We supply character toys to a large retail chain that reopens our prices every year.
For its next range we need a remote-controlled humanoid robot that children believe runs on water.

1. It walks with legs and arms swinging in step, glides, steers and turns its head. It talks and answers a clap. Its arms and hands hold a pose set by hand.
2. The look is agreed: white, blue and silver armour, a dark visor with lit eyes, a claw on the right arm, a cannon on the left and a clear blue tank on the back.
3. It stands 380 mm tall, within 5 mm. With arms hanging and feet together it packs into 250 mm width and 140 mm depth.
4. Mass without water: 700 g at most.
5. It glides at 0.2 m/s or more on a smooth floor, and its head turns at least 80 degrees each way.
6. The tank takes 30 ml of tap water or more; allow for 90 g. Filling it must seem to wake the robot. Spills must not reach the electrics.
7. With a full tank it stands on a 7 degree slope, facing any way.
8. It plays for 2 hours at an average 1.2 W and recharges within 5 hours from our 5 V USB lead with a Micro-B plug. Our test house has approved protected 3.7 V lithium cells; children must not reach the cell without a tool.
9. It obeys our 38 kHz infrared handset.
10. Children will twist the head and arms, bend the feet, hold the wheels if it has any, and knock it over. None of this should break it.
11. We need 100,000 a year. It is a middle-priced toy, and cost settles close choices. Bought items need a second source.
12. The maker is a plastic toy moulder. Its presses run one colour at a time, and its lines assemble by hand with screwdrivers and cement, without welding.

# The design

**Walking without balancing**

The hardest request is a walk from a tall, light robot with water on its back. If it lifts a foot, its centre of mass must first move over the other one, whose sole begins nearly 20 mm to the side. That needs a hip motor, wide feet and a steady tank. I keep both feet on the floor instead and put a motor and wheels in each. Running the motors in turn slides one foot past the other, and running both makes the robot glide. Unequal running steers it. One motor for both feet would save money but couldn't steer.

The legs are then passive, and linkages make them look right. The hip swings 15 degrees each way. A link from a pin 14 mm behind the hip to one 21 mm behind the knee bends the knee by 14/21 of that, 10 degrees. A second, crossed link has arms of 10 and 20 mm, so the ankle gives back 5 degrees and the sole stays flat. A rocker on a vertical axis joins the two thighs, so one leg goes back as the other comes forward. It also keeps the torso from pitching over the hips, and its upper fork swings each arm against its leg.

In the foot, a 130-size motor with its shaft and tail is 36.5 mm long, but there are only 23 mm between the wheels. It therefore lies lengthwise, and a crown gear turns the drive through the right angle. A worm would do that too, but it would lock the wheels against a child's push. The ratio is 36/9 × 36/10 × 34/10 = 49. At 8,000 rpm the 26 mm wheels turn at 163 rpm, or 0.22 m/s. I rate each drive at 15 mN·m, which is 0.31 mN·m at the motor before losses. The two feet then push with 2 × 0.015/0.013 = 2.3 N, over a quarter of the robot's 8 N weight.

The axles are 72.5 mm apart. The rear one stands 38.5 mm behind the foot's middle and the front one 34 mm ahead, because the water sits about 42 mm back. The driven wheels wear rubber tyres; the idlers are bare acetal.

**Water that only wakes it**

Getting 1.2 W out of tap water isn't possible at this price. A 700 mAh lithium cell does the work: 0.7 Ah × 3.7 V / 1.2 W = 2.2 hours. The water closes a circuit between two electrodes, and the controller takes that as the sign to wake.

A clear tank cemented from two halves would have a long seam to leak. I put a blown PETG bottle inside a dry polycarbonate cover, so water meets only two seals: the cap's gasket and a silicone plug that also grips the electrodes. The bottle holds about 35 ml up to the level mark. Its neck has the diameter and pitch of a standard 24-410 finish. The cap is polypropylene, with a thread only 0.58 mm deep so that it strips off its core without an unscrewing mould.

Only the speaker is sealed into its seat; elsewhere spills are shed, not sealed out. A rim stands round the neck's opening under the collar. The tank stands 2 mm off the back, and a roof-shaped rib leads drips past the speaker's grille. The charge socket faces down in the tank's sump.

**Joints that a child can force**

The neck motor drives through a worm and two spur stages, 28 × 3.6 × 4.8 = 484:1. The worm holds the head without a brake, but a forced head would strip it. The last gear is therefore pressed into V-notches under the neck spindle by a stainless spring. Its rate is 70,000 × 1⁴/(8 × 11.5³ × 4) = 1.44 N/mm, so 5.8 mm of squeeze gives about 8.3 N. On a 6 mm radius, with the notches' slope and friction, the gear slips near 0.06 N·m. The spindle's 6 mm bore passes the face lead's two plugs, 5 × 2.8 and 3 × 2.8 mm, one after the other. A switch finds the centre again after a slip.

Each shoulder has a rubber ring squeezed between the arm's peg and the crank that the rocker swings. The ring holds a raised arm and slips when forced. I expect it to slip at 0.1 to 0.3 N·m, still to be tested. At the upper figure the crank would load the rocker with 0.3/0.009 = 33 N at 37 mm, or 1.2 N·m. That is about 60 MPa of shear in its 3.4 × 7.2 mm stem, too much for nylon. Lugs on the crank land on the torso at 25 degrees, just past the stride's 22.5, so the rocker twists about 12 degrees at worst before they take over. The stem's stress at that twist must still be worked out. Arm lifts, elbows, nod and claw are held by squeezed rings too.

For a bent foot I allow 20 N just behind the toe's tip, 60 mm ahead of the ankle. The link's arm is 20 mm, so the link sees 60 N. The thigh's link also steadies the knee and sees (20 × 48 + 60 × 10)/21 = 74 N. Both leg links are acetal on 3 mm steel pins, with a flange against buckling.

**Shells, colours and sharing**

At 100,000 a year every shell pays for a steel mould. Those of head, trunk and legs are ABS halves with 1.6 mm walls, drafted sides and a stepped rim. Splitting them along the limbs lets each pair trap pivots, links and wires as it closes. Single-colour presses mean that each blue patch is its own moulding, cemented to the piece beneath, and silver pieces are sprayed. Gears, wheels, cranks and pegs are acetal, because they slide. The rocker is glass-filled nylon, because softer plastic would wind up instead of swinging the arms.

To hold the price, both feet share one drive, sole and set of gears, and both arms share upper arms, pegs and cranks. All three motors are the same common type. Nearly all shell screws are 2.6 × 8 mm.

**Wiring and assembly**

The main board sits in the chest and the cell in the back, under a screwed strap behind six torso screws. Two wires run up each leg with slack at every pivot. A four-core lead joins the tank to the waist, with a collar behind each wall to take a pull.

The drives are closed first and screwed to their soles. Each leg is stacked on its outer shin half, then hung on the pelvis. The chest, with boards and neck drive, comes onto pelvis and arms in a nest. The leads are plugged in while the back lies open beside it. The head follows, then the leak-tested tank. For service, two screws release the tank and two more the neck housing with the head. The collar then slides up the face lead, and six screws open the back.

**Against the brief**

1. Movements: all are laid out, but the walk, the voice, the clap and the held poses are to be tested.
2. Look: met in armour, claw and cannon. The see-through tints of visor and tank and the eyes' lamps aren't in the model yet and must be added.
3. Size: met, at 381 mm tall with the head level, about 225 mm wide and 117 mm deep.
4. Mass: missed. I estimate 780 g; the double-walled tank and the many shells cost the difference. Before release the walls of the shells and the tank's cover must be thinned until those 80 g are gone, but not in the feet, since lighter feet would let it tip sooner. The model still has the thicker walls. Falls and the slope are to be tested with the thinner walls.
5. Speed: 0.22 m/s by calculation, to be tested under load. Head: met, 90 degrees each way.
6. Water: met, 35 ml at the mark. Waking is to be tested, and works only once the button has switched the robot on. Spill protection is to be tested, since the neck and the shells' seams have no seals. If water gets in, they need them, or the boards a coating.
7. Slope: to be tested. I estimate that it tips backward at about 8.5 degrees with the legs' play taken up, which is a thin margin. Gear drag must also keep it from rolling, which takes 0.87 × 9.81 × sin 7° × 0.013/2 = 6.8 mN·m in each foot; if it gives less, the drives need a brake.
8. Play time: 2.2 hours by calculation, to be tested. Charging, through a Micro-B socket: 700 mAh at 200 mA takes 3.5 hours, about 4 with the taper, so met. Cell access: met, since back and strap are both screwed shut.
9. Handset: a 38 kHz receiver looks out of the chest; control is to be tested, above all from behind.
10. Abuse: to be tested, falls above all. Within their travel head and shoulders slip, and a stalled wheel is cut off by its current. The weak spots are the end stops of neck, nod, arm lifts and elbows, where nothing slips; their strength must be calculated before release.
11. Cost: not costed. The main bought parts are common types, but their second sources are still to be confirmed. Volume: not shown; moulding and assembly times for 100,000 a year must be worked out.
12. Trade: partly met. Nothing is welded, and no piece is moulded in two colours, but wheels and gears are pressed on, wires are soldered, the silver pieces are sprayed and the bottle is blown, which the maker must add or buy in; its answer is still needed.

One more doubt is the resting foot. Only gear drag holds it while the other moves, so on a polished floor the stride may shorten. If it does, the controller must brake that foot's motor.

design.py (build123d, millimetres) builds the pieces and their assembly, and ends with product, the parts list, where each made piece names the folder of its shop programs. Its other words: bodies: what moves as one, the first standing still; joins: how the copies of a body hold; joints: a tree, each at 0 in the pose drawn; stops: copies that meet at the end of a range; loops: pins that close a linkage; couples: gears, screws, belts and cables; followers: pushed along until they touch; rolls: how it runs on the floor; springs: their two ends; cables: drawn only; order: each copy with the way it comes from, and how far; show: about six seconds of the product at work; along: threaded on before the wire is fixed; carries: the load of its use; yearly: how many are made in a year; spec: the ratings, loads, sizes and flows of such a product; drives: what moves each axis; tools: tool points with their payload. Part 1 of 5:

FILE: design.py
"""Remote-controlled biped toy robot with a water backpack.

It faces -y and its own left is +x. Shells of the legs and trunk share the robot's origin, those of the head the neck's, those of the arms the shoulder's.
A skin function gives a link's outer body, drawn in by t: 0 is the outside, the wall's thickness gives the room inside.
"""
import math
from functools import cache

from build123d import *


def sin(angle):
    return math.sin(math.radians(angle))


def cos(angle):
    return math.cos(math.radians(angle))


def tan(angle):
    return math.tan(math.radians(angle))


def sign(value):
    return math.copysign(1, value)


def polar(centre, radius, angle):
    return centre[0] + radius * cos(angle), centre[1] + radius * sin(angle)


def bearing(start, end):
    return math.degrees(math.atan2(end[1] - start[1], end[0] - start[0]))


def rectangle(a0, a1, b0, b1, radius=0):
    return [(a0, b0, radius), (a1, b0, radius), (a1, b1, radius), (a0, b1, radius)]


def both_sides(half):
    """An outline that is symmetric about a = 0, from its one side."""
    return [*half, *((-p[0], *p[1:]) for p in reversed(half) if p[0])]


# Mouldings
WALL = 1.6
THIN_WALL = 1.5  # small shells and gear cases
RIB = 1.2
DRAFT = 1.5
CORE_DRAFT = 0.8  # bosses, ribs and bores
SEAM = 0.1  # each half stops this short of the middle, so that the bosses bear
LIP, LIP_HEIGHT, LIP_PLAY = 0.7, 0.5, 0.06  # the step in a rim: how far inside the skin it lies, its height and its clearance
PLAY, CLOSE_PLAY = 0.25, 0.15  # on the diameter of a moulded pivot, and of one that sets a mesh or a linkage
PIN_PLAY = 0.1  # on a steel pin
GLUE = 0.05  # under a trim
PEG, PEG_LENGTH = 2.4, 3
SCREW, SCREW_LENGTH, LONG_SCREW_LENGTH = 2.6, 8, 12  # pan-head tapping screws for the shells
SMALL_SCREW, SMALL_SCREW_LENGTH = 2.2, 6.5  # for the boards
PILOT, PILOT_DEPTH = 0.79, 8.4  # a pilot hole's size and greatest depth, in screw diameters
BOSS, WELL_BOSS, WELL, WELL_FLOOR = 5.5, 7.9, 5.5, 1.8  # a screw's boss, and the well that its head lies in
CLEAR_HOLE = 2.9
PLUG_WINDOW = (5.2, 6.6)  # passes a two-way JST PH plug of 4.5 x 5.8
FAR = 70  # features that end in a wall are drawn this long

# Gears, all of module 0.5 on 2 mm steel pins
MODULE, PRESSURE_ANGLE, BACKLASH, SHIFT = 0.5, 20, 0.1, 0.3
MESH_CLOSING = 0.05  # the centres stand this much closer, since the load opens them by the pins' play
PIN, PIN_LENGTH, PIN_BORE, PIN_SEAT, PRESS_BORE = 2, 16, 2.1, 2.04, 1.94  # pressed bores sit on knurls
BORE_FLOOR = 0.9  # closes a pressed bore, and stops the piece on its shaft's end
MOTOR_TEETH, PINION_TEETH, CROWN_TEETH, REDUCTION_TEETH, AXLE_TEETH = 9, 10, 36, 36, 34
WORM_WHEEL_TEETH, CLUTCH_TEETH = 28, 48
WHEEL_FACE, PINION_FACE, MOTOR_PINION_FACE = 2.2, 5.5, 5
CROWN_WEB, CROWN_PINION_FACE, CROWN_RING = 1.4, 4.8, (8.7, 10)
WORM_PITCH_D, WORM_WHEEL_PINION_FACE = 5, 7.8
MOTOR_D, MOTOR_FLATS, MOTOR_LENGTH = 20, 15, 25  # 130-size can
MOTOR_NOSE, MOTOR_TAIL, MOTOR_SHAFT = (6.15, 1.6), (10, 2), 9.5
MOTOR_TAGS, TAG_WINDOW = (2.4, 4, 2.2), (0.4, 4.6, 6.2)  # on one flat: from the tail, from the middle and height; their window's ends and half width
GEAR_ON_MOTOR, WORM_ON_MOTOR, WORM_REACH = 2, 3.2, 7.6  # from the motor's face to the pinion, the worm and the worm wheel's axis
WORM_LENGTH = MOTOR_SHAFT - WORM_ON_MOTOR + BORE_FLOOR
END_PLAY = 0.2


def centres(teeth):
    """From a pinion to a wheel with so many teeth."""
    return MODULE * (PINION_TEETH + teeth) / 2 - MESH_CLOSING


# Foot drive, about the middle of the sole; places are (y, z)
WHEEL_D, WHEEL_WIDTH, WHEEL_X, TYRE, TYRE_STRETCH = 26, 7, 11.5, 2.4, 0.4
IDLER_TREAD = 5  # narrower than the hub, so that it turns clear of the sole's front corner
TYRE_RIDGE = (0.7, 2)  # height and width of the ridge round the rim that keeps the tyre on
AXLE_LENGTH = 2 * (WHEEL_X + WHEEL_WIDTH - BORE_FLOOR)
AXLE_KNURLS = [(0.5, 5.5), (12.1, AXLE_LENGTH - 12.1), (AXLE_LENGTH - 5.5, AXLE_LENGTH - 0.5)]  # under wheels and gear and clear of the bearings, either way round
DRIVE_AXLE, IDLER_AXLE = (38.5, WHEEL_D / 2), (-34, WHEEL_D / 2)
FOOT_REDUCTION = polar(DRIVE_AXLE, centres(AXLE_TEETH), 141)
FOOT_CROWN = (FOOT_REDUCTION[0] - centres(REDUCTION_TEETH), FOOT_REDUCTION[1])
FOOT_MOTOR = (FOOT_CROWN[0] - 14, FOOT_CROWN[1])
FOOT_REDUCTION_X, AXLE_GEAR_X, AXLE_GEAR_FACE, AXLE_GEAR_HUB = 1.2, -2.2, 3, 1.8
SOLE_Z, SOLE_WELL_TOP = 2, 9  # nothing but the wheels reaches below the sole
DRIVE_CASE_HALF, DRIVE_CASE_FLOOR, DRIVE_CASE_TOP = 9.3, 7.4, 32.4
DRIVE_CASE = [(-40.5, DRIVE_CASE_FLOOR, 4), (25.5, DRIVE_CASE_FLOOR, 3), (32, SOLE_Z, 5), (45, SOLE_Z, 5), (50.5, 8, 5), (50.5, DRIVE_CASE_TOP, 6),
              (-31, DRIVE_CASE_TOP, 6), (-40.5, 22, 5)]
DRIVE_CASE_SCREWS = [(-30, 22.5, 0), (43.5, 25.8, 0)]
DRIVE_EARS, DRIVE_EAR_Z = {1: (13.5, -9), -1: (-13.5, 13)}, 12  # (x, y) of the screw on each half
SOLE_SCREWS = [(side * 21.5, y) for side in (1, -1) for y in (-15, 19)]

# Left leg; places are (y, z). Rows are (z, front, back, inner x, outer x)
LEG_SEAM_X, LEG_SEAM_Z, LEG_SPLAY = 33, 205, 3
HIP, KNEE, ANKLE = (0, 189), (-4, 125), (8, 50)
HIP_SWING = 15
THIGH_LINK_TOP, THIGH_LINK_FOOT = (HIP[0] + 14, HIP[1]), (KNEE[0] + 21, KNEE[1])  # the knee bends 2/3 as far as the hip
SHIN_LINK_TOP, SHIN_LINK_FOOT = polar(KNEE, -10, 31), polar(ANKLE, 20, 31)  # crossed, so the sole stays flat
THIGH_LINK_X, SHIN_LINK_X, LINK_WIDTH, LINK_BAR, LINK_EYE, LINK_HEAD = 37.3, 39, 7, 3.2, 8.4, 11
LINK_FLANGE = (4.4, 2.4)
LEG_PIN, LEG_PIN_LENGTH = 3, 20
THIGH_ROWS = [(126, -33.5, 14, 15, 60), (150, -33.5, 20, 15, 57), (172, -29, 22.5, 18, 54.5), (190, -21, 22, 22.5, 52), (199, -14.5, 17, 22.5, 50),
              (204.5, -7, 9, 23, 46)]
THIGH_BEVEL = (6, 7)
THIGH_INNER_X, THIGH_OUTER_X, THIGH_TAPER = 24.5, 58, 7  # the outer face leans in from z = 128
THIGH_STEPS = [(16.5, 110), (16.5, 151), (19.5, 156), (19.5, 169), (THIGH_INNER_X, 173.5), (THIGH_INNER_X, 215)]
THIGH_HEEL_CUT = [(KNEE[0] + 2, 115), (40, 115), (40, 139), (KNEE[0] + 2, 136.5)]
THIGH_TONGUE, THIGH_TONGUE_X = [(-25.5, 131), (-25.5, 119, 16), (-19, 112.5, 3), (-2, 112.5, 3), (-2, 131)], (24.5, 51)
KNEE_FACES, KNEE_BARREL_D, KNEE_DISC_D, KNEE_DISC_X, KNEE_SCREW_X = (21, 53.5), 21, 26, (14, 61.5), 44
THIGH_SCREWS = [(-15, 152, 32), (2, 168, 32)]  # under the plate
HIP_TUBE_D, HIP_TIP_D, HIP_TUBE_END, HIP_SCREW_HEAD = 9, 7.4, 46, 9
HIP_AXLE, HIP_AXLE_LENGTH = 4, 70  # steel, through the pelvis and both of its posts
LEG_LEAD_WINDOW = (HIP[0] - 10, HIP[1] + 0.5)
ROCKER_FOOT, HIP_BALL = (25.6, HIP[1] + 9.5), 6  # (x, z) and size of the ball in the thigh
PLATE = [(-10.5, 198.5, 7), (12, 198.5, 7), (13, 182, 30), (6.5, 141, 12), (-26, 141, 14), (-20, 177, 30)]
PLATE_HEIGHT, PLATE_PEGS, PLATE_NICKS = (2.4, 5.2), [(-9, 177), (-3, 150)], [(-19.5, 153), (-16.3, 171)]
SHIN_ROWS = [(55, -23, 42, 14.5, 66.5), (66, -23, 41, 14, 66), (84, -24.5, 35, 14.5, 64), (100, -28.5, 26.5, 16.5, 61), (112, -33, 20, 16, 60),
             (121, -35.5, 17, 15.5, 60)]
SHIN_TOP, SHIN_BEVEL = (119, -28.5, 19, 18.3, 56.3), (5, 7)
CALF_BLOCK, CALF_BLOCK_X = [(3, 106), (20, 106), (25, 114, 10), (25, 127, 8), (22.5, 133, 2), (3, 133)], (24.8, 52.5)
ANKLE_FACES, ANKLE_BARREL_D, ANKLE_DISC_D, ANKLE_DISC_X, ANKLE_SCREW_X = (20.5, 61.2), 26, 37, (9.5, 67.5), 27
SHIN_SCREW = (-13, 80, 49)
SHIN_VENTS = [((-8, 88), (3, 100)), ((-2, 79), (11, 95)), ((5, 72), (19, 89))]
RING_HEIGHT, RING_PEGS = 7.5, [polar((0, 0), 9.5, angle) for angle in (0, 180)]
FOOT_X = 43.5
FOOT_ROWS = [(7, -53.5, 57, 13.5, 73.5), (12, -57, 58.5, 11.5, 75.5), (20, -58.5, 58, 11, 76), (31, -54.5, 56, 13, 73.5), (39, -46, 54, 15, 71),
             (47, -30, 50, 17, 68), (51, -20, 45, 19, 65)]
TOE_BEVEL, HEEL_BEVEL, FOOT_CROWN_ANGLE, FOOT_CORNER = (11, 15), (8.5, 11), 7, 9
SOLE = both_sides([(0, -45, 0), (17, -43.5, 6), (25, -34, 6), (25, 43.5, 4), (20, 50.5, 4), (0, 52, 0)])
SOLE_RIM = FOOT_ROWS[0][0] + 0.8
FOOT_NECK, FOOT_NECK_X = [(-18.6, 42), (36, 46), (36, 62, 5), (30, 67.5, 5), (17, 67.5, 4), (-18, 56, 4)], (23, 59)
INSTEP, INSTEP_HALF = [(-32.5, 40), (-31, 53, 9), (-24.5, 60.5, 7), (-10, 60.5, 2), (-6, 40)], 11
FOOT_SCREWS = [(-48, 24, 53), (44, 40, 55)]
FOOT_LINES = [[(-41, 37), (-33, 35, 8), (-23, 41, 8), (-11, 28, 10), (30, 26, 8), (40, 33, 4), (52, 34)],
              [(-46, 30), (-38, 27, 8), (-27, 33, 8), (-14, 18, 10), (36, 16, 6), (44, 22, 4), (55, 22)]]
LINE_WIDTH, LINE_DEPTH = 1, 0.4

# Pelvis; outlines are (y, z)
PELVIS = [(-20.5, 206.9, 2), (-21, 187, 9), (-13, 177, 6), (10, 174, 10), (21, 187, 12), (19.5, 206.9, 2)]
PELVIS_SIDE = [(-19, 205.2, 2), (-18.5, 189, 7), (-11, 182, 5), (9, 181, 8), (19, 187, 6), (18, 205.2, 2)]
PELVIS_HALF, PELVIS_BAR, PELVIS_BAR_HALF = THIGH_INNER_X - PLAY, rectangle(-16, 2, 169, 183, 5), 19.1
WAIST_NECK, WAIST_FLANGE, WAIST_FLANGE_HALF, WAIST_FLANGE_Z = 9, 15, 14, (209, 211)
WAIST_RIB_X = 11.5  # the torso's ribs wedge onto the flanges as its screws draw it shut
PELVIS_PIN_X, PELVIS_POST_D = 23, 7.6
WAIST_LEADS = (-7.1, -4.9)  # the slot that both leg leads pass
PELVIS_SCREWS = [(-7.5, 177.5, 0), (12.3, 199.5, -6)]  # behind the thighs
JOURNAL, JOURNAL_RIB, ROCKER_TIP, ROCKER_NECK = 6, 2.8, 3.8, 5
ROCKER_BAR, ROCKER_DEPTH, ROCKER_FORK_Z = 3.4, 3.6, 254
ROCKER_FLANK = [(4, 7.5), (22, 3.4)]  # (x, y) of the cross bar's side

# Torso; rows are (z, half width, depth, bevel along y, bevel along x), outlines (x, z)
TORSO_FLOOR = 207
CHEST_ROWS = [(TORSO_FLOOR, 31, 24, 7, 10), (219, 32.5, 26.5, 7, 11), (238, 42.5, 32, 9, 16), (264, 48.2, 34.5, 11, 16), (285, 47, 34, 10, 14),
              (298, 42, 30, 8, 12), (304, 36.5, 23, 6, 9), (308.5, 29, 13, 4, 6)]
BACK_ROWS = [(TORSO_FLOOR, 31, 27, 13, 13), (219, 32.5, 27, 13, 13), (238, 42.5, 27, 14, 15), (264, 48.2, 27, 10, 15), (285, 47, 27, 8, 12),
             (298, 42, 26.5, 7, 11), (304, 36.5, 22, 6, 9), (308.5, 29, 13, 4, 6)]
BELT_ROWS = [(208, 32.5), (210.5, 35.5), (215.5, 35.5), (218, 32.2)]
BACK_Y = 26.9
PECTORALS = [(-12, [(19, 232), (41, 244), (45, 268), (31, 302)]), (-29, [(18.5, 233.5), (39.5, 245.5), (42, 268), (29, 299)]),
             (-37, [(16, 239), (33, 250), (36, 270), (24, 294)]),
             (-41.5, [(11, 247), (23, 254), (26, 270), (18, 286)]), (-43.5, [(6, 255), (12, 258), (13, 269), (9, 276)])]
STRIP_SEAT = [(-31, 170), (-31, 216, 30), (-36, 238, 60), (-43.5, 261, 45), (-41, 283, 30), (-31, 306), (-31, 320)]  # (y, z)
KEEL = both_sides([(8, 209), (12, 226), (16, 236), (12.5, 250), (12.8, 297)])
CROTCH, CROTCH_BACK = both_sides([(10.5, 183.5, 1), (16.5, 190, 1), (16.5, 201.5), (23.3, 203, 1), (20.5, 214, 1), (14, 219.5, 1)]), -21.6
COLLAR_DISH = {1: [(-5, 303.9), (15, 303.45), (35, 303)], -1: [(5, 303.9), (-14, 303.4), (-27, 302), (-46, 289)]}  # (y, z) of its floor
SHOULDER, SHOULDER_TILT = (41.3, 0, 284), 17
PEG_JOURNAL, CRANK_X, CRANK_THICK, CRANK_RADIUS, CRANK_BALL = 12, -7, 3, 9, 4
CRANK_RIB = PEG_JOURNAL / 2 + 2  # half the height of the rib that the crank turns in
CRANK_STOP, CRANK_LUG = 25, 2  # just past the stride's swing a lug of this height lands on that rib
PEG_SPIGOT, PEG_FLANGE, CLUTCH_RING = 6.6, (-WALL, 0.35), 8  # a rubber ring between peg and crank lets a forced arm slip
PEG_END = CRANK_X - CRANK_THICK / 2 - 0.03
ROCKER_TOP = (SHOULDER[0] + CRANK_X * cos(SHOULDER_TILT) + CRANK_RADIUS * sin(SHOULDER_TILT),
              SHOULDER[2] + CRANK_X * sin(SHOULDER_TILT) - CRANK_RADIUS * cos(SHOULDER_TILT))
RIB_FACET = [(19, -28, 225.5), (33, -19.5, 222), (40.5, -23.5, 239)]
RIB_ACCENT = [(19.5, 225.5, 0.6), (25, 222.3, 0.6), (32.5, 222.3, 0.6), (40.5, 239, 0.6), (27, 232.5, 0.6)]
RIB_ACCENT_PEGS = [(26, 226.5), (33, 230.5)]
BELT_PLATE = both_sides([(11.5, 196.5, 0.6), (15, 202, 0.6), (12, 207.3, 0.6), (6.8, 207.3, 0.6), (4.5, 205, 0.6)])
BELT_PLATE_PEGS = [(-8, 201), (8, 201)]
STRIP = both_sides([(4.5, 210), (6.3, 223), (10.8, 233.5), (9.4, 238), (9.4, 249.3), (6.3, 250.5), (6.3, 254), (9.6, 259.5), (9.6, 267.5), (8, 271),
                    (11.3, 294)])
STRIP_THICK, STRIP_PEGS = 1.5, [(0, 217), (0, 286)]
BUTTON_Z, BUTTON_FLATS, BUTTON_FACE = 233.5, 9, -42
BUTTON_FLANGE, BUTTON_GAP, BUTTON_TRAVEL = -31.6, 0.3, 0.3  # the gap keeps a long button from holding the switch down
EYE_Z, EYE_D, EYE_FACE, ICON_Z, DOME_Z, DOME_X, DOME_D = 245.5, 4.2, -43.6, 277.5, 263.5, 13.5, 6
RECEIVER, RECEIVER_LENS, RECEIVER_LEADS = (-2.5, 4.45, 5, 2.9), (4, 1.9), (5.6, 2.54)  # on its side: its ends along x, height and depth; x and pitch of its leads
TOUCH_PAD, TOUCH_EYE, TOUCH_PAD_Z = (12, 7, 0.3), 1.2, 274.8  # on the wall behind the square key
WAIST_LINE_Z = 240
DOME_FLANGE = -38.2
TORSO_SCREWS = [(side * x, z, y) for side in (1, -1) for x, z, y in ((22, 214.6, -5), (30.4, 246, -12), (27.5, 297.8, -5))]  # the upper four behind the tank
SOUND_GAP = 2  # the tank stands off the back on four pads
TANK_MOUNTS, TANK_RESTS = [(side * 27, 277, BACK_Y + SOUND_GAP) for side in (1, -1)], [(side * 14, 229) for side in (1, -1)]
LEAD_ENTRY_Z, LEAD_D, LEAD_BOSS = 213, 4, (7, -37.2)
LEAD_COLLAR, LEAD_COLLAR_X = (6.4, 2), -32.1  # bears on the wall when the lead is pulled
# Boards, cell and speaker in the torso
BOARD = 1.6
CHEST_BOARD, CHEST_BOARD_Y, CHEST_BOARD_HOLES = (-16.5, 16.5, 227, 268), -23.8, [(-12, 241), (12, 241)]
MAIN_BOARD, MAIN_BOARD_Y, MAIN_BOARD_HOLES = (-26, 26, 218, 258), -17.6, [(side * 22, z) for side in (1, -1) for z in (222, 254)]
NECK_CASE_MOUNTS = [(side * 21, 263.5, -20) for side in (1, -1)]
CELL, CELL_Y, CELL_Z = (43, 8, 25), 18, 232  # an 802540 pouch with its protection board folded onto its end
CELL_PAD, PAD_SQUEEZE, STRAP = (34, 8, 2), 0.6, (CELL[0] + 16, 11, 4)
STRAP_Y, STRAP_Z, STRAP_SCREW_X = CELL_Y - CELL[1] - CELL_PAD[2] + PAD_SQUEEZE, 228.5, CELL[0] / 2 + 3.4
SPEAKER_D, SPEAKER_DEPTH, SPEAKER_Z, SPEAKER_Y = 28, 5, 250, 24
GUTTER = [(-14.5, 256), (0, 267.5, 3), (14.5, 256)]  # a roof that sheds spilt water past the grille

# Neck drive, about the neck's axis; places are (x, y)
NECK_Y, NECK_SWING, NECK_STOP = -7, 90, 95
NECK_FLOOR, NECK_SPLIT, NECK_LID = 269.3, 281, 292.8
NECK_CASE = [(-30.3, -22.6, 5), (-11.5, -22.6, 2), (-11.5, -15.2, 1), (24.5, -15.2, 4), (23, 19.5, 5), (9, 27, 8), (-30.3, 27, 5)]
NECK_CASE_SCREWS = [(17.2, -8.1, NECK_SPLIT), (16.3, 13.5, NECK_SPLIT), (-24.5, 21.4, NECK_SPLIT)]  # the last stands clear of the worm's end
NECK_REDUCTION = (0, centres(CLUTCH_TEETH))
WORM_WHEEL = polar(NECK_REDUCTION, centres(REDUCTION_TEETH), 184)
NECK_MOTOR = (WORM_WHEEL[0] - (MODULE * WORM_WHEEL_TEETH + WORM_PITCH_D) / 2, WORM_WHEEL[1] - WORM_REACH)
SWITCH_LEAD = (7.5, 2.4)  # x and size of its notch in the seam
WORM_WHEEL_Z = NECK_SPLIT - WHEEL_FACE / 2
GEARS_TOP = WORM_WHEEL_Z + WHEEL_FACE + WORM_WHEEL_PINION_FACE
SPINDLE_DRAFT, SPINDLE_WAIST = 0.6, 300  # its two core pins meet at this height
CLUTCH_Z, CLUTCH_FACE, CLUTCH_FLANGE, CLUTCH_DOGS = 283.3, 2.2, 1.7, 6  # the gear sinks 0.7 as it slips, and still clears the worm wheel
SPINDLE_FOOT, SPINDLE_D, SPINDLE_FLATS, SPINDLE_TOP, CAM_RADIUS = 9.6, 9.8, 8.7, 318, 8.8
SPINDLE_BORE = 6  # passes the face lead's JST SH plugs, 5 x 2.8 and 3 x 2.8, one after the other
SPINDLE_SHOULDER = CLUTCH_Z + CLUTCH_FACE + CLUTCH_FLANGE
SPRING_D, SPRING_WIRE, SPRING_FREE, WASHER = 12.5, 1, 16.3, (10.5, 20, 2)  # 8.3 N on the dogs, which slip at 0.06 N m
SPRING_SEAT = NECK_FLOOR + THIN_WALL + WASHER[2]
SPRING_FITTED = round(CLUTCH_Z - SPRING_SEAT, 1)
# Neck housing and head, about the neck's axis; rows are (y, half width, bottom, top)
COLLAR_Z, COLLAR_D, COLLAR_HEIGHT = 304.1, 38, 4.4
COLLAR_SEAT, NECK_RIM = 306, 305.7  # the spindle's flats begin at the one; the other keeps spilt water out of the torso
SPINDLE_KEY = (3, 315.1, 316.7)  # width, bottom and top of the tabs that hold the housing on, above where the spindle is bent
NOD, NOD_RANGE, BARREL_D, BARREL_HALF = (3, 337), 25, 28, 21
STEM, STEM_HALF, STEM_SCREW = rectangle(-11, 13.5, COLLAR_Z + COLLAR_HEIGHT + 0.1, 335), 11.5, (6.5, 322.5, 0)
TONGUE_HALF, TONGUE_EYE, NOD_SCREW_X = 1.8, 7.5, 3.2
HEAD_SEAM, FACE_Y, HEAD_CORNER = -23, -38, 12
FACE_ROWS = [(HEAD_SEAM + 3, 37.6, 309.9, 377.1), (-28, 37.35, 310.15, 376.5), (-33, 37.15, 310.4, 374.3), (-36.3, 36.9, 310.8, 370),
             (FACE_Y, 35.6, 312, 365.5)]
NAPE_ROWS = [(HEAD_SEAM - 3, 37.6, 309.9, 377.1), (-15, 36.6, 311, 376.5), (-12, 33.5, 314, 375.5)]
BROW_ROWS = [(HEAD_SEAM - 2.5, 37, 346, 376.7), (-12.5, 36, 351, 375.8), (-7, 35.3, 358, 373.5), (-5, 33.5, 361, 370)]
VISOR = both_sides([(31, 323, 9), (31, 363, 0.5)])
MICROPHONE_Z, MICROPHONE_D = 316.5, 6
EAR, EAR_PROUD = both_sides([(2.5, -10, 1), (5, -7, 1), (5, 7, 1), (2.5, 10, 1)]), 3.8
EAR_Z, EAR_SEAT = 351, FACE_ROWS[0][1] - WALL - 0.65
CREST_Z, CREST_RADIUS, CREST_HALF, CREST_BASE = 367.5, 13.8, 26, 371.5
HEAD_SCREWS = [(side * x, z, HEAD_SEAM) for side in (1, -1) for x, z in ((31.2, 369.5), (29, 318.5))]
FACE_BOARD, FACE_BOARD_Y, FACE_BOARD_HOLES = (-30, 30, 325, 361), -30.4, [(-26.5, 331), (26.5, 331), (-26.5, 348), (26.5, 348)]
EYE_COLUMNS, EYE_ROWS = [7 + 4.8 * k for k in range(4)], [343.5 + 2.7 * k for k in range(4)]
HEAD_LEAD, HEAD_LEAD_D = (5.6, 332.5), 6.2

# Left arm, in the shoulder's frame; outlines of the shoulder and the hand are (x, z)
ARM_X, ARM_SET = 17.3, 6  # the arms are set this far behind their cranks
PAD = [(0.4, -21, 1.5), (8, -23.5, 5), (25, -15, 7), (36, -5.5, 8), (35.5, 14, 9), (21, 21.5, 25), (0.4, 20.5, 1.5)]
PAD_FACE = [(1.3, -15.5, 1.5), (6, -16, 5), (20.5, -10, 7), (31.5, -4, 4), (30.3, 13.5, 4), (19, 17, 25), (1.3, 18, 1.5)]
PAD_DEPTH, PANEL_HEIGHT, PANEL_PEGS = 19.5, 3.2, [(8, -6), (12, 10)]
PAD_ARCH = (0, 3.5, 9.7, 11.2)  # centre (y, z) and radii
PAD_SCREW, PEG_BLADE, PEG_BLADE_END = (20.3, 0), (3, 10), 24.5
UPPER_ARM, UPPER_ARM_HALF, UPPER_ARM_NECK = both_sides([(13, -36.5, 1.5), (13, -27, 3), (10, -24.3, 2)]), 14.5, 17
LIFT, LIFT_RANGE, LIFT_HEAD, TRUNNION = (ARM_X, -10), 25, (3.6, 6), 5  # the arm is raised sideways about trunnions
LIFT_LUG = (9.3, -8.38)  # its reach and its top, which meets the peg when the arm is raised
RING_CORD, RING_GAP = 1.5, 1.2  # the friction rings, and the gap that squeezes them
ELBOW, ELBOW_D, ELBOW_TONGUE, ELBOW_HALF, ELBOW_RANGE = (0, -44.5), 17.4, 7.3, 14.5, 70
ELBOW_TOOTH = (2.4, 5, 11.5)  # stops the straight arm: thickness, half width and reach
ELBOW_SCREW_X = ARM_X + 1
FOREARM_TOP, WRIST_Z, WRIST_HALF = -53.8, -92, 5
FOREARM_ROWS = [(WRIST_Z, 11.5, 11.5, 10.5, 12.5), (-85, 12.5, 12.5, 11.3, 15.5), (-78, 14, 14.5, 14.5, 16.3), (-68, 15, 17, 16, 16.3),
                (-58, 14.5, 16, 15, 15), (FOREARM_TOP, 12, 13.5, 13, 13)]  # (z, front, back, inward, outward)
FOREARM_SCREW = (3, -77, ARM_X + 3)
FOREARM_VENTS = [((-6.5 + 4.2 * k, -76 - 4 * k), (-4 + 4.2 * k, -67 - 5 * k)) for k in range(3)]
CANNON = [(12.3, FOREARM_TOP), (12.5, -57), (15.3, -58.8), (16, -61.5), (20.3, -79, 45), (18.3, -96), (17.9, -96.4), (14.3, -107), (14.1, -108.6),
          (15.2, -109.6), (20.5, -123)]  # (radius, z)
CANNON_SCREW, CANNON_LINE_Z = (0, -101, ARM_X + 3), -88
MUZZLE_LENGTH, LENS_D = 11, 27
CANNON_TRIMS = {"front": (-66, -94, 13), "outer": (-66, -96, 8), "back": (-65, -101, 10)}  # (top, bottom, width)
HAND_ROWS = [(-119, 32.5, 15.2), (-108, 35.5, 16), (-100, 33.5, 15.5), (WRIST_Z - 0.4, 27.5, 13)]  # (z, outer x, half depth)
COVER, COVER_RIM, COVER_EDGE = 1.4, 7, [(0, -96.5), (20.5, -110, 2), (30, -110.5, 1), (31.5, -116, 1), (40, -116.5), (40, -125), (0, -125)]
COVER_DIMPLES = [(y, z) for y in (-4, -2, 2, 4) for z in (-102, -104)]
PALM = [(7.5, -90), (40, -90), (40, -118.5), (19, -118.5, 1), (16, -109, 5), (5, -103, 3)]
THUMB = [(8, -98.5), (-2, -102, 4), (-3, -112, 4), (7.5, -124, 1), (12, -121, 1.5), (4.3, -111.5, 2), (5.5, -107, 2), (14, -104)]
THUMB_HALF = 5
KNUCKLE, KNUCKLE_D, FINGER_ANGLE, FINGER_RANGE, FINGER_PITCH, FINGER_LENGTH = (24.6, -122.6), 11.4, 187, 35, 5.4, 21
PALM_SCREW = (21, -102, 0)  # under the cover

# Tank; outlines are (x, z)
TANK_FRONT, TANK_SEAM, TANK_BACK = BACK_Y + SOUND_GAP + 0.02, 41.7, 54.5
TANK = both_sides([(18, 220.5, 1), (30.5, 228, 3), (33, 249, 10), (34.5, 267, 4), (37.3, 274, 4), (37.3, 298, 10), (31.5, 311.5, 5), (24, 316, 3)])
TANK_SHOULDER = 290  # above this its back falls away
TANK_SUMP, TANK_SUMP_Y = both_sides([(13, 201, 2), (19, 226)]), 51
TANK_WING = [(22.5, 243, 1), (28.5, 238, 1), (32, 275, 4), (32, 295, 4), (27, 304, 2), (22.5, 296, 2)]
TANK_SPINE = both_sides([(4.6, 238, 4), (4.8, 270), (8, 272, 2), (10.5, 286, 8), (5, 298.5, 4)])
SPOUT_AT, BELLOWS_ANGLE, BARREL_ANGLE = (-37, 221.5), 229, 203  # the knee between its ribbed neck and its end barrel
BELLOWS = [(8.5, -21), *((11.2 - 0.3 * k + rise, 3 * k - 15 + along) for k in range(5) for rise, along in ((0, 0), (0.8, 1.5))), (9.6, 0), (8, 3)]  # (radius, along)
SPOUT_BARREL = [(7.5, -4), (11.1, 0.5), (11.1, 11, 2), (4, 12.3)]
SPOUT_COLLAR = 10.7  # where the lead's collar ends along the barrel
TANK_SCREWS = [*((side * x, z, TANK_SEAM) for side in (1, -1) for x, z in ((18, 307), (19.5, 234))),
               (*polar(polar(SPOUT_AT, 3.2, BARREL_ANGLE), 6.3, BARREL_ANGLE - 90), TANK_SEAM + 1)]
TANK_COLLAR, LEVEL_Z, LEVEL_DASHES = (26.2, 304, 316.6), 296, [9.6 + 2.5 * k for k in range(5)]  # round the filler: its diameter and ends
TANK_BOARD, TANK_BOARD_Z = (-13, 13, 32.2, 48.2), 214  # lies flat in the sump, so its extent is in x and y
SOCKET, SOCKET_Z = (7.5, 8, 4), 201.3  # its mouth looks down through the sump's floor
RESERVOIR, RESERVOIR_HALF, RESERVOIR_WALL, RESERVOIR_EDGE = both_sides([(22, 250, 6), (22, 297, 6), (12, 303, 6)]), 11, 1.2, 4
FILLER_D, FILLER_PITCH, FILLER_TOP, FILLER_FLANGE = 23.8, 3.175, 333.5, (27, 316.8, 318.5)  # the flange sheds spilt water outside the tank
THREAD_DEPTH, THREAD_CREST, THREAD_PLAY, THREAD_START, THREAD_TURNS = 1.05, 0.85, 0.12, 325, 2
CAP_THREAD_DEPTH = 0.58  # as deep as strips hot off its core
CAP_D, CAP_HEIGHT = 29.4, 17.5
GASKET_D, GASKET = FILLER_D - 0.1, 1.5
CAP_Z = FILLER_TOP + GASKET - 0.3 + WALL - CAP_HEIGHT  # screwed down onto its gasket
SENSOR_Z, SENSOR_HOLE, SENSOR_FLANGE, SENSOR_SQUEEZE = 282.5, 9, (13, 1), 0.25  # a rubber plug in the bottle's back carries the electrodes
ELECTRODE, ELECTRODE_HEAD, ELECTRODE_X = (1.5, 9), (2.6, 0.8), 2.2  # diameter and length
SENSOR_Y = TANK_SEAM + RESERVOIR_HALF + SENSOR_FLANGE[1]
CLAMP, CLAMP_SCREW_Z, CLAMP_BOSS = both_sides([(6.3, 277, 1), (6.3, 289, 4), (2.9, 296.3, 2.6)]), 293.5, 4.7
CLAMP_SCREW_Y = SENSOR_Y + RIB + 1.3

# Bought electrics
POWER_SWITCH, POWER_PLUNGER = (6, 3.5), 3.5  # a 6 x 6 x 5 tact switch
CENTRE_SWITCH, CENTRE_SWITCH_Z, CENTRE_TRAVEL = (6, 3.9, 5.3), 286.9, 0.5
MICROPHONE_DEPTH = 2.2
BOARD_HOLE = 2.4
CORE, CELL_CORE, PLUG_PITCH, PAD_PITCH = 0.9, 1.3, 2, 3.6  # wires of 0.08 and 0.25 mm2, JST PH plugs, and holes for soldered wires
# Plugs as (x, z, angle of their row) on their boards
MAIN_PLUGS = {"cell": (-13, 222, 0), "left motor": (15, 222, 0), "right motor": (7.5, 222, 0), "face": (8, 254, 180), "chest": (-9.3, 254, 180),
              "neck motor": (-22.5, 246.9, 90), "speaker": (-22.5, 239.8, 90), "tank": (-22.5, 230.7, 90), "centre switch": (22.5, 246, 270)}
CHEST_PLUG, TOUCH_WIRE, MICROPHONE_PADS = (0, 255), (7, 264.5), (0, 327.5)
FACE_PLUGS, FACE_PLUG_PITCH, FINE_CORE = {"signals": (9.5, 328.6, 0), "supply": (17, 328.6, 0)}, 1, 0.7  # JST SH, mouths down
TANK_WIRES = {"lead": (0, 35.4), "socket": (-4.2, 45), "electrodes": (4.2, 45)}  # (x, y)

STRIDE, NECK_POSE, NOD_POSE = 5, -15, 4  # the left leg leads, and the head looks to its right
LIFT_POSE, ELBOW_POSE, FINGER_POSE = {1: 3, -1: 16}, {1: 0, -1: 6}, 25


# ---------------------------------------------------------------- features
def spot(axis, level, a, b):
    """A point at that level along the axis; a and b are its other two coordinates, in their order."""
    return Vector({"X": (level, a, b), "Y": (a, level, b), "Z": (a, b, level)}[axis])


def facing(axis, level, way=1, at=(0, 0)):
    return Plane(spot(axis, level, *at), x_dir=spot(axis, 0, 1, 0), z_dir=spot(axis, way, 0, 0))


def side_normals(points):
    sides = list(zip(points, [*points[1:], points[0]]))
    turn = sign(sum(p[0] * q[1] - q[0] * p[1] for p, q in sides))
    return [Vector(q[1] - p[1], p[0] - q[0]).normalized() * turn for p, q in sides]


def grown(points, by):
    """An outline of corners (a, b, radius) with its sides moved outward, all alike or each by its own amount."""
    normals, out = side_normals(points), []
    by = by if isinstance(by, list) else [by] * len(points)
    for k, (a, b, *radius) in enumerate(points):
        before, after, mean = normals[k - 1], normals[k], (by[k - 1] + by[k]) / 2
        fold = after - before
        slip = (by[k] - by[k - 1]) / max(fold.length ** 2, 0.2)
        move = (before + after) * (mean / (1 + before.dot(after))) + fold * slip
        convex = sign(after.dot(Vector(a - points[k - 1][0], b - points[k - 1][1])))
        out.append((a + move.X, b + move.Y, max(radius[0] + convex * mean, 0.3) if radius and radius[0] else 0))
    return out


def outline(points, place):
    """A closed wire round corners (a, b, radius); place puts (a, b) into space."""
    flat, marks, edges = [Vector(p[0], p[1]) for p in points], [], []
    for k, corner in enumerate(flat):
        back, on = flat[k - 1] - corner, flat[(k + 1) % len(flat)] - corner
        if len(points[k]) < 3 or not points[k][2]:
            marks.append([corner])
            continue
        half = back.get_angle(on) / 2
        shares = [0.49 if len(p) > 2 and p[2] else 0.9 for p in (points[k - 1], points[(k + 1) % len(flat)])]
        setback = min(points[k][2] / tan(half), shares[0] * back.length, shares[1] * on.length)
        middle = (back.normalized() + on.normalized()).normalized() * (setback * (1 - sin(half)) / cos(half))
        marks.append([corner + back.normalized() * setback, corner + middle, corner + on.normalized() * setback])
    marks = [[place(p.X, p.Y) for p in mark] for mark in marks]
    for mark, following in zip(marks, [*marks[1:], marks[0]]):
        edges += [Edge.make_three_point_arc(*mark)] if len(mark) == 3 else []
        edges.append(Edge.make_line(mark[-1], following[0]))
    return Wire(edges)


def prism(axis, points, start, end, draft=DRAFT, t=0):
    """An outline extruded from start to end, narrowing by the draft; t draws its sides and its end in."""
    end -= t * sign(end - start)
    wires = [outline(grown(points, -t - abs(level - start) * tan(draft)), lambda a, b: spot(axis, level, a, b)) for level in (start, end)]
    return Solid.extrude(Face(wires[0]), spot(axis, end - start, 0, 0)) if draft == 0 else Solid.make_loft(wires, True)


def turned(axis, at, profile):
    """A closed profile of corners (radius, level, rounding) revolved about the axis through at."""
    section = Face(outline(profile, lambda radius, level: spot(axis, level, at[0] + radius, at[1])))
    return Solid.revolve(section, 360, Axis(spot(axis, 0, *at[:2]), spot(axis, 1, 0, 0)))


def drum(axis, at, profile, t=0):
    """A full round body under a profile of corners (radius, level, rounding), drawn in by t."""
    closed = [(0, profile[0][1]), *profile, (0, profile[-1][1])]
    return turned(axis, at, grown(closed, [-t] * (len(closed) - 1) + [0]))


def rod(axis, at, d, start, end, draft=0):
    """A round pin or hole of diameter d at its start, narrowing by the draft."""
    return drum(axis, at, [(d / 2, start), (d / 2 - abs(end - start) * tan(draft), end)])


def tube(axis, at, d, bore, start, end, draft=CORE_DRAFT):
    """A hollow boss with its mouth at start; its wall thickens toward its root."""
    slope = abs(end - start) * tan(draft)
    return turned(axis, at, [(bore / 2, start), (d / 2, start), (d / 2 + slope, end), (max(bore / 2 - slope, 0.3), end)])


def slot(start, end, width):
    """The outline of a slot with round ends about two centres."""
    along = bearing(start, end)
    return [(*polar(centre, width / math.sqrt(2), along + turn), 0.48 * width)
            for centre, turn in ((start, 135), (start, 225), (end, -45), (end, 45))]


def evenly(rows, count):
    """Rows of numbers at even steps, on curves that pass through the given ones and never overshoot them."""
    steps = [math.hypot(b[0] - a[0], max(abs(v - u) for u, v in zip(a[1:], b[1:]))) for a, b in zip(rows, rows[1:])]
    rates = [[(v - u) / h for u, v in zip(a, b)] for a, b, h in zip(rows, rows[1:], steps)]
    slopes = [rates[0], *([2 * p * q / (p + q) if p * q > 0 else 0 for p, q in zip(a, b)] for a, b in zip(rates, rates[1:])), rates[-1]]
    out = []
    for i in range(count):
        s, k = i * sum(steps) / (count - 1), 0
        while k < len(steps) - 1 and s > steps[k]:
            s, k = s - steps[k], k + 1
        f, h = s / steps[k], steps[k]
        out.append([(1 + 2 * f) * (1 - f) ** 2 * a + f * (1 - f) ** 2 * h * p + f * f * (3 - 2 * f) * b + f * f * (f - 1) * h * q
                    for a, b, p, q in zip(rows[k], rows[k + 1], slopes[k], slopes[k + 1])])
    return out


def smoothed(sections, count):
    rows = evenly([[level, *(v for p in points for v in p)] for level, points in sections], count)
    return [(row[0], [tuple(row[k:k + 3]) for k in range(1, len(row), 3)]) for row in rows]


def drawn_in(sections, t, open_ends):
    """The sections of a body whose faces lie t further in, measured square to them. An open end runs out instead."""
    def slopes(first, second):
        moves = [Vector(q[0] - p[0], q[1] - p[1]) for p, q in zip(first[1], second[1])]
        return [n.dot(moves[k] + moves[(k + 1) % len(moves)]) / 2 / (second[0] - first[0]) for k, n in enumerate(side_normals(first[1]))]

    def between(level, first, second):
        f = (level - first[0]) / (second[0] - first[0])
        return level, [(p[0] + f * (q[0] - p[0]), p[1] + f * (q[1] - p[1]), p[2]) for p, q in zip(first[1], second[1])]

    bands, inner = [slopes(a, b) for a, b in zip(sections, sections[1:])], []
    for (level, points), below, above in zip(sections, [bands[0], *bands], [*bands, bands[-1]]):
        s, u = max(zip(below, above), key=lambda pair: abs(pair[0]) + abs(pair[1]))
        shift = t * (s + u) / (math.hypot(1, s) + math.hypot(1, u))
        inner.append((level + shift,
                      grown(points, [(p + q) * shift / 2 - t * (math.hypot(1, p) + math.hypot(1, q)) / 2 for p, q in zip(below, above)])))
    low, high = sections[0][0] + (-0.5 if open_ends[0] else t), sections[-1][0] - (-0.5 if open_ends[1] else t)
    kept = [k for k in range(1, len(inner) - 1) if low + 0.2 < inner[k][0] < high - 0.2]
    first, last = (kept[0], kept[-1]) if kept else (1, 0)
    return [between(low, inner[first - 1], inner[first]), *(inner[k] for k in kept), between(high, inner[last], inner[last + 1])]


def lofted(axis, sections, t=0, smooth=0, depth=None, open_ends=(False, False)):
    """A body through sections (level, corners), creased at each, or flowing through so many even ones. depth(a, b) is a
    point's distance from the seam, by which the two ends take their draft."""
    sections = sorted(((level, [(*p, 0)[:3] for p in points]) for level, points in sections), key=lambda s: s[0])
    sections = smoothed(sections, smooth) if smooth else sections
    if t:
        sections = drawn_in(sections, t, [is_open and t > 1 for is_open in open_ends])
        sections = smoothed(sections, smooth) if smooth else sections
    low, high = sections[0][0], sections[-1][0]
    lean = lambda level, a, b: depth(a, b) * tan(DRAFT) * (low + high - 2 * level) / (high - low) if depth else 0
    return Solid.make_loft([outline(points, lambda a, b: spot(axis, level + lean(level, a, b), a, b)) for level, points in sections], not smooth)


def half_section(seam, top, low, high, low_bevel, high_bevel, crown=3, radius=0, belly=0):
    """Corners (along the pull, across it) of a half shell from the seam to top. A bevel is (along, across); crown is the walls' draft."""
    way, past = sign(top - seam), 4
    wall = lambda u: (abs(top - seam) - u) * tan(crown)
    middle = [(top + way * belly, (low + low_bevel[1] + high - high_bevel[1]) / 2, 200)] if belly else []
    return [(seam - way * past, low - past * tan(crown), 0), (top - way * low_bevel[0], low + wall(low_bevel[0]), radius),
            (top, low + low_bevel[1], radius), *middle,
            (top, high - high_bevel[1], radius), (top - way * high_bevel[0], high - wall(high_bevel[0]), radius),
            (seam - way * past, high + past * tan(crown), 0)]


def swapped(points):
    return [(b, a, radius) for a, b, radius in points]


def behind(plane, gap=0, size=900):
    return Solid.make_box(size, size, size, plane).moved(Location((plane.x_dir + plane.y_dir) * (-size / 2) - plane.z_dir * (size + gap)))


def fused(first, *others):
    return Compound(first.fuse(*others).solids())


def without(first, *others):
    return Compound(first.cut(*others).solids()) if others else first


def common(first, second):
    return Compound(first.intersect(second).solids())


def add_shell(outside, room, rim, inner=()):
    """Feature: a half shell in front of the rim's plane, with the bosses and ribs that stand in its room."""
    add([outside, behind(rim, 1.5, 880)])
    add(without(fused(room, behind(rim)), *inner), mode=Mode.SUBTRACT)


def cut(*tools):
    add(list(tools), mode=Mode.SUBTRACT)


def rim_band(skin, side, rim, outer, inner):
    """The strip of a rim's plane that lies between two depths under the skin."""
    wide, narrow = (Sketch(skin(side, t).intersect(Face.make_rect(900, 900, rim)).faces()) for t in (outer, inner))
    return Sketch(wide.cut(narrow).faces())

def add_lip(half, skin, side, rim, wall):
    """Feature: the stepped rim of a half shell. Side 1 has the tongue, which stops at its rim's gaps, and the other half the rebate."""
    pull = Vector(*(round(v) for v in rim.z_dir))
    if side > 0:
        faces = [face for face in half.faces().filter_by(rim) if abs(rim.to_local_coords(face.center()).Z) < 0.001]
        band = rim_band(skin, side, rim, LIP + LIP_PLAY, wall - 0.04).intersect(Sketch(faces))
        add([Solid.extrude(face, -pull * (2 * SEAM + LIP_HEIGHT)) for face in band.faces() if face.area > 1])
    else:
        band = Pos(-pull * 0.5) * rim_band(skin, side, rim, LIP, wall + 0.2)
        cut(*(Solid.extrude(face, pull * (LIP_HEIGHT + 0.6)) for face in band.faces()))


def pilot(axis, site, way, d=SCREW, depth=None):
    """The tapered hole that a tapping screw cuts its thread in, from a site (a, b, level)."""
    return rod(axis, site, PILOT * d + 0.06, site[2] - way * 0.5, site[2] + way * (depth or PILOT_DEPTH * d), 0.6)


def screw_boss(axis, site, way, d=SCREW):
    """A boss with its pilot hole, from a site (a, b, level) toward the wall that lies that way."""
    boss = rod(axis, site, BOSS * d / SCREW, site[2], site[2] + way * FAR, -CORE_DRAFT)
    return without(boss, pilot(axis, site, way, d))


def well_boss(axis, site, way, socket=1.0):
    """The boss round a screw's well; its socket locates the other half's boss."""
    level, reach = site[2], BOSS / 2 + 0.06
    mouth = [(reach, level), (reach + 0.15, level - way * socket), (WELL_BOSS / 2, level - way * socket)] if socket else [(WELL_BOSS / 2, level)]
    return turned(axis, site, [(0, level), *mouth, (WELL_BOSS / 2 + FAR * tan(CORE_DRAFT), level + way * FAR), (0, level + way * FAR)])


def well(axis, site, way):
    floor = site[2] + way * WELL_FLOOR
    return drum(axis, site, [(CLEAR_HOLE / 2, site[2] - way * 0.5), (CLEAR_HOLE / 2, floor), (WELL / 2, floor),
                             (WELL / 2 + FAR * tan(CORE_DRAFT), floor + way * FAR)])


def screw_place(axis, site, way, floor=WELL_FLOOR):
    """Where the screw of a site sits; its head lies that way."""
    return Location(facing(axis, site[2] + way * floor, way, site[:2]))


def rib(axis, a0, a1, b0, b1, start, way):
    """A rib with its free edge at start, thickening toward the wall that lies that way."""
    return prism(axis, rectangle(a0, a1, b0, b1), start, start + way * FAR, -CORE_DRAFT)


def notch(axis, points, seam, end):
    """A gap in a half shell's rim, which the core forms."""
    return prism(axis, points, seam - 3 * sign(end - seam), end, 1)


def pegs(axis, sites, way, hole=False):
    """A trim's pegs from sites (a, b, level, depth of the root in the trim) on its back, or the holes for them."""
    if hole:
        return [rod(axis, site, PEG + 0.1, site[2] - way * 2, site[2] + way * (PEG_LENGTH + 0.6)) for site in sites]
    return [rod(axis, site, PEG, site[2] - way * site[3], site[2] + way * PEG_LENGTH, CORE_DRAFT) for site in sites]


def groove(points, width):
    """The outline of a band along a line of corners (a, b, radius)."""
    def edge(line):
        ways = [bearing(p, q) for p, q in zip(line, line[1:])]
        means = [ways[0], *(a + ((b - a + 180) % 360 - 180) / 2 for a, b in zip(ways, ways[1:])), ways[-1]]
        return [(*polar(p, width / 2, way + 90), (*p, 0)[2]) for p, way in zip(line, means)]
    return edge(points) + edge(points[::-1])


def turn(point, axis, angle):
    return Pos(Vector(point)) * Location((0, 0, 0), axis, angle) * Pos(-Vector(point))


def mirrored(piece):
    with BuildPart() as part:
        add(piece.mirror(Plane.YZ))
    return part.part


# ---------------------------------------------------------------- gears and motors
def pitch_radius(teeth):
    return MODULE * teeth / 2


def tooth_angle(teeth, shift, backlash, radius):
    """Half the angle that an involute tooth spans at that radius."""
    involute = lambda angle: math.tan(angle) - angle
    pressure, base = math.radians(PRESSURE_ANGLE), pitch_radius(teeth) * cos(PRESSURE_ANGLE)
    thickness = MODULE * (math.pi / 2 + 2 * shift * math.tan(pressure)) - backlash
    return math.degrees(thickness / (MODULE * teeth) + involute(pressure) - involute(math.acos(min(base / radius, 1))))


def gear_face(teeth, shift, backlash=0, level=0):
    """Involute teeth round z, the first of them on +x."""
    root, tip = (pitch_radius(teeth) + MODULE * (shift + depth) for depth in (-1.25, 1))
    flank = [(radius, tooth_angle(teeth, shift, backlash, radius)) for radius in (root, (root + tip) / 2, tip)]
    point, edges = lambda radius, angle: (*polar((0, 0), radius, angle), level), []
    for k in range(teeth):
        middle, following = 360 * k / teeth, 360 * (k + 1) / teeth
        rising, falling = [point(r, middle - a) for r, a in flank], [point(r, middle + a) for r, a in reversed(flank)]
        edges += [Edge.make_three_point_arc(*rising), Edge.make_line(rising[-1], falling[0]),
                  Edge.make_three_point_arc(*falling), Edge.make_line(falling[-1], point(root, following - flank[0][1]))]
    return Face(Wire(edges))


def add_teeth(teeth, start, end, shift, backlash=0):
    extrude(gear_face(teeth, shift, backlash, start), abs(end - start), dir=(0, 0, end - start))


def meshed(angle, teeth, centre, other_teeth, other_centre):
    """The angle of a gear's first tooth at which it meshes with one whose first tooth stands at that angle."""
    line = bearing(centre, other_centre)
    return line + 180 - ((angle - line) * teeth + 180) / other_teeth


def pin_hole(d, start, end, lead=0.25):
    """A bore from start up to end with a lead-in at each mouth."""
    return drum("Z", (0, 0), [(d / 2 + 2 * lead, start - lead), (d / 2, start + lead), (d / 2, end - lead), (d / 2 + 2 * lead, end + lead)])


def blind_hole(d, depth, lead=0.25):
    """A bore from z = 0 with a lead-in at its mouth."""
    return drum("Z", (0, 0), [(d / 2 + 2 * lead, -lead), (d / 2, lead), (d / 2, depth)])


def make_motor_pinion():
    depth = MOTOR_SHAFT - GEAR_ON_MOTOR
    with BuildPart() as part:
        add_teeth(MOTOR_TEETH, 0, MOTOR_PINION_FACE, SHIFT)
        add(rod("Z", (0, 0), 3.5, MOTOR_PINION_FACE, depth + BORE_FLOOR, CORE_DRAFT))
        cut(blind_hole(PRESS_BORE, depth))
    return part.part


CROWN_TO_MOTOR = pitch_radius(MOTOR_TEETH) + MODULE * (SHIFT + 1.25)  # from the crown's web to the motor's axis


def crown_tooth():
    """A face-gear tooth: at each radius it is the rack that rolls with the motor's pinion there."""
    def rack(radius):
        rolling = radius * MOTOR_TEETH / CROWN_TEETH
        flank = math.tan(math.acos(pitch_radius(MOTOR_TEETH) * cos(PRESSURE_ANGLE) / rolling))
        half = rolling * math.radians(180 / MOTOR_TEETH - tooth_angle(MOTOR_TEETH, SHIFT, 0, rolling)) - 0.6 * BACKLASH
        corners = [(half + (CROWN_TO_MOTOR - rolling - z) * flank, z) for z in (-0.1, 2.1 * MODULE)]
        return outline(both_sides(corners), lambda across, z: Vector(radius, across, z))
    return Solid.make_loft([rack(radius) for radius in CROWN_RING], True)


def make_crown_gear():
    with BuildPart() as part:
        add(rod("Z", (0, 0), 2 * CROWN_RING[1] + 0.2, 0, -CROWN_WEB))
        with PolarLocations(0, CROWN_TEETH, start_angle=180 / CROWN_TEETH):
            add(crown_tooth())
        add_teeth(PINION_TEETH, 0, CROWN_PINION_FACE, SHIFT)
        cut(pin_hole(PIN_BORE, -CROWN_WEB, CROWN_PINION_FACE))
    return part.part


def compound_gear(teeth, shift, backlash, pinion_face, hub=0):
    with BuildPart() as part:
        add_teeth(teeth, 0, WHEEL_FACE, shift, backlash)
        if hub:
            add(rod("Z", (0, 0), 6.6, WHEEL_FACE, WHEEL_FACE + hub, DRAFT))
        add_teeth(PINION_TEETH, WHEEL_FACE + hub, WHEEL_FACE + pinion_face, SHIFT)
        cut(pin_hole(PIN_BORE, 0, WHEEL_FACE + pinion_face))
    return part.part


def make_reduction_gear():
    return compound_gear(REDUCTION_TEETH, -SHIFT, BACKLASH, PINION_FACE)


def make_worm_wheel():
    return compound_gear(WORM_WHEEL_TEETH, 0, BACKLASH, WORM_WHEEL_PINION_FACE, 4.6)


def make_worm():
    """One right-hand start; the groove passes +x at every whole lead from z = 0."""
    lead, pitch = math.pi * MODULE, WORM_PITCH_D / 2
    groove = [(radius, way * (lead / 4 + BACKLASH / 5 + (radius - pitch) * tan(PRESSURE_ANGLE))) for way, radius in
              ((-1, pitch - 1.2 * MODULE), (-1, pitch + 1.2 * MODULE), (1, pitch + 1.2 * MODULE), (1, pitch - 1.2 * MODULE))]
    one_turn = Solid.sweep(Face(outline(groove, lambda radius, z: Vector(radius, 0, z))), Wire([Edge.make_helix(lead, lead, pitch)]), is_frenet=True)
    with BuildPart() as part:
        add(rod("Z", (0, 0), WORM_PITCH_D + 2 * MODULE, 0, WORM_LENGTH).rotate(Axis.Z, 45))
        for k in range(-1, math.ceil(WORM_LENGTH / lead) + 1):
            cut(Pos(0, 0, k * lead) * one_turn)
        cut(blind_hole(PRESS_BORE, WORM_LENGTH - BORE_FLOOR, 0.2))
    return part.part


def make_motor():
    """Its two solder tags stand on the flat toward +x, with the suppression capacitor between them."""
    (back, apart, height), flat = MOTOR_TAGS, MOTOR_FLATS / 2
    z = back - MOTOR_LENGTH
    with BuildPart() as part:
        with BuildSketch():
            Circle(MOTOR_D / 2)
            Rectangle(MOTOR_FLATS, MOTOR_D + 1, mode=Mode.INTERSECT)
        extrude(amount=-MOTOR_LENGTH)
        add([rod("Z", (0, 0), MOTOR_NOSE[0], 0, MOTOR_NOSE[1]), rod("Z", (0, 0), MOTOR_TAIL[0], -MOTOR_LENGTH, -MOTOR_LENGTH - MOTOR_TAIL[1])])
        add([prism("X", rectangle(y - half, y + half, z - 1, z + 1), flat - 0.5, flat + height, 0) for y, half in ((-apart, 0.2), (0, 2), (apart, 0.2))])
        cut(rod("Z", (0, 0), PIN + 0.04, -MOTOR_LENGTH, MOTOR_SHAFT), rod("Z", (0, 0), 13, -18, -5))
    return part.part


def make_motor_rotor():
    with BuildPart() as part:
        add([rod("Z", (0, 0), PIN, 0.1 - MOTOR_LENGTH, MOTOR_SHAFT), rod("Z", (0, 0), 12.4, -17.9, -5.1)])
    return part.part


def make_pin(d, length):
    with BuildPart() as part:
        Cylinder(d / 2, length, align=(Align.CENTER, Align.CENTER, Align.MIN))
        chamfer(part.edges().filter_by(GeomType.CIRCLE), 0.1 * d)
    return part.part


def make_screw(d, length, head=None):
    """A pan-head tapping screw with a cross recess; head gives it a flange of that diameter."""
    flange = [(head / 2, 0), (head / 2, 0.7), (0.95 * d, 0.7)] if head else [(0.95 * d, 0)]
    with BuildPart() as part:
        add(drum("Z", (0, 0), [(0.1 * d, -length), (d / 2, 0.8 * d - length), (d / 2, 0), *flange, (0.95 * d, 0.48 * d), (0.63 * d, 0.83 * d)]))
        with BuildSketch(Plane.XY.offset(0.83 * d)):
            Rectangle(d, 0.22 * d)
            Rectangle(0.22 * d, d)
        extrude(amount=-0.45 * d, mode=Mode.SUBTRACT)
    return part.part


# ---------------------------------------------------------------- foot drive
def drive_case_skin(side, t):
    return prism("X", DRIVE_CASE, -3 * side, side * DRIVE_CASE_HALF, 1, t)


def drive_case(side):
    y, z = FOOT_MOTOR
    wall, tail = DRIVE_CASE_HALF - THIN_WALL, y - MOTOR_LENGTH
    gears = {FOOT_CROWN: (CROWN_TO_MOTOR + CROWN_WEB, CROWN_TO_MOTOR - CROWN_PINION_FACE),
             FOOT_REDUCTION: (FOOT_REDUCTION_X, FOOT_REDUCTION_X - WHEEL_FACE - PINION_FACE),
             DRIVE_AXLE: (wall - 2, AXLE_GEAR_X - AXLE_GEAR_FACE - AXLE_GEAR_HUB), IDLER_AXLE: (wall - 2, 2 - wall)}
    faces = {at: ends[side < 0] + side * END_PLAY for at, ends in gears.items()}
    inner = []
    if side > 0:
        inner.append(rod("X", polar(FOOT_REDUCTION, 2.5, 30), 2.2, faces[FOOT_REDUCTION], FAR, -CORE_DRAFT))
        faces[FOOT_REDUCTION] = faces[FOOT_CROWN]
    inner += [rod("X", at, 4.4, face, side * FAR, -CORE_DRAFT) for at, face in faces.items()]
    cradles = [rib("X", a, a + RIB, 0, FAR, side * SEAM, side) for a in (y + 0.15, tail - RIB - 0.15)]
    inner += [without(cradle, rod("Y", (0, z), d + 0.06, -FAR, FAR)) for cradle, d in zip(cradles, (MOTOR_NOSE[0], MOTOR_TAIL[0]))]
    inner += [rib("X", a, a + RIB, z - 5, z + 5, side * (MOTOR_FLATS / 2 + 0.03), side) for a in (y - 6, tail + 5)]
    inner += [(well_boss if side > 0 else screw_boss)("X", site, side) for site in DRIVE_CASE_SCREWS]
    ear_x, ear_y = DRIVE_EARS[side]
    with BuildPart() as part:
        add_shell(drive_case_skin(side, 0), drive_case_skin(side, THIN_WALL), facing("X", side * SEAM, side), inner)
        add([rod("X", at, 5, side * (DRIVE_CASE_HALF - 0.5), side * (WHEEL_X - END_PLAY), DRAFT) for at in (DRIVE_AXLE, IDLER_AXLE)])
        add(prism("X", rectangle(ear_y - 4.5, ear_y + 4.5, DRIVE_EAR_Z - 0.05, DRIVE_EAR_Z + WELL_FLOOR + 0.05), side * (DRIVE_CASE_HALF - 0.5),
                  ear_x + side * 3.4, CORE_DRAFT))
        cut(*(rod("X", at, PIN_SEAT, 0, side * (PIN_LENGTH / 2 + 0.2)) for at in (FOOT_CROWN, FOOT_REDUCTION)),
            *(rod("X", at, PIN + CLOSE_PLAY, 0, side * FAR) for at in (DRIVE_AXLE, IDLER_AXLE)),
            rod("Z", DRIVE_EARS[side], CLEAR_HOLE, 0, FAR))
        if side > 0:
            first, last, half = TAG_WINDOW
            cut(*(well("X", site, side) for site in DRIVE_CASE_SCREWS),
                prism("X", rectangle(tail + first, tail + last, z - half, z + half, 0.8), wall - 1, DRIVE_CASE_HALF + 1))
    return part.part


def make_drive_case_left():
    return drive_case(1)


def make_drive_case_right():
    return drive_case(-1)


def make_drive_axle():
    return make_pin(PIN, AXLE_LENGTH)


def make_axle_gear():
    with BuildPart() as part:
        add_teeth(AXLE_TEETH, 0, AXLE_GEAR_FACE, -SHIFT, BACKLASH)
        add(rod("Z", (0, 0), 5, AXLE_GEAR_FACE, AXLE_GEAR_FACE + AXLE_GEAR_HUB, DRAFT))
        cut(pin_hole(PRESS_BORE, 0, AXLE_GEAR_FACE + AXLE_GEAR_HUB))
    return part.part


def wheel_hollow(d):
    return turned("Z", (0, 0), [(2.6, THIN_WALL, 0.4), (d / 2 - 1.6, THIN_WALL, 0.4), (d / 2 - 1.45, WHEEL_WIDTH + 1), (2.45, WHEEL_WIDTH + 1)])
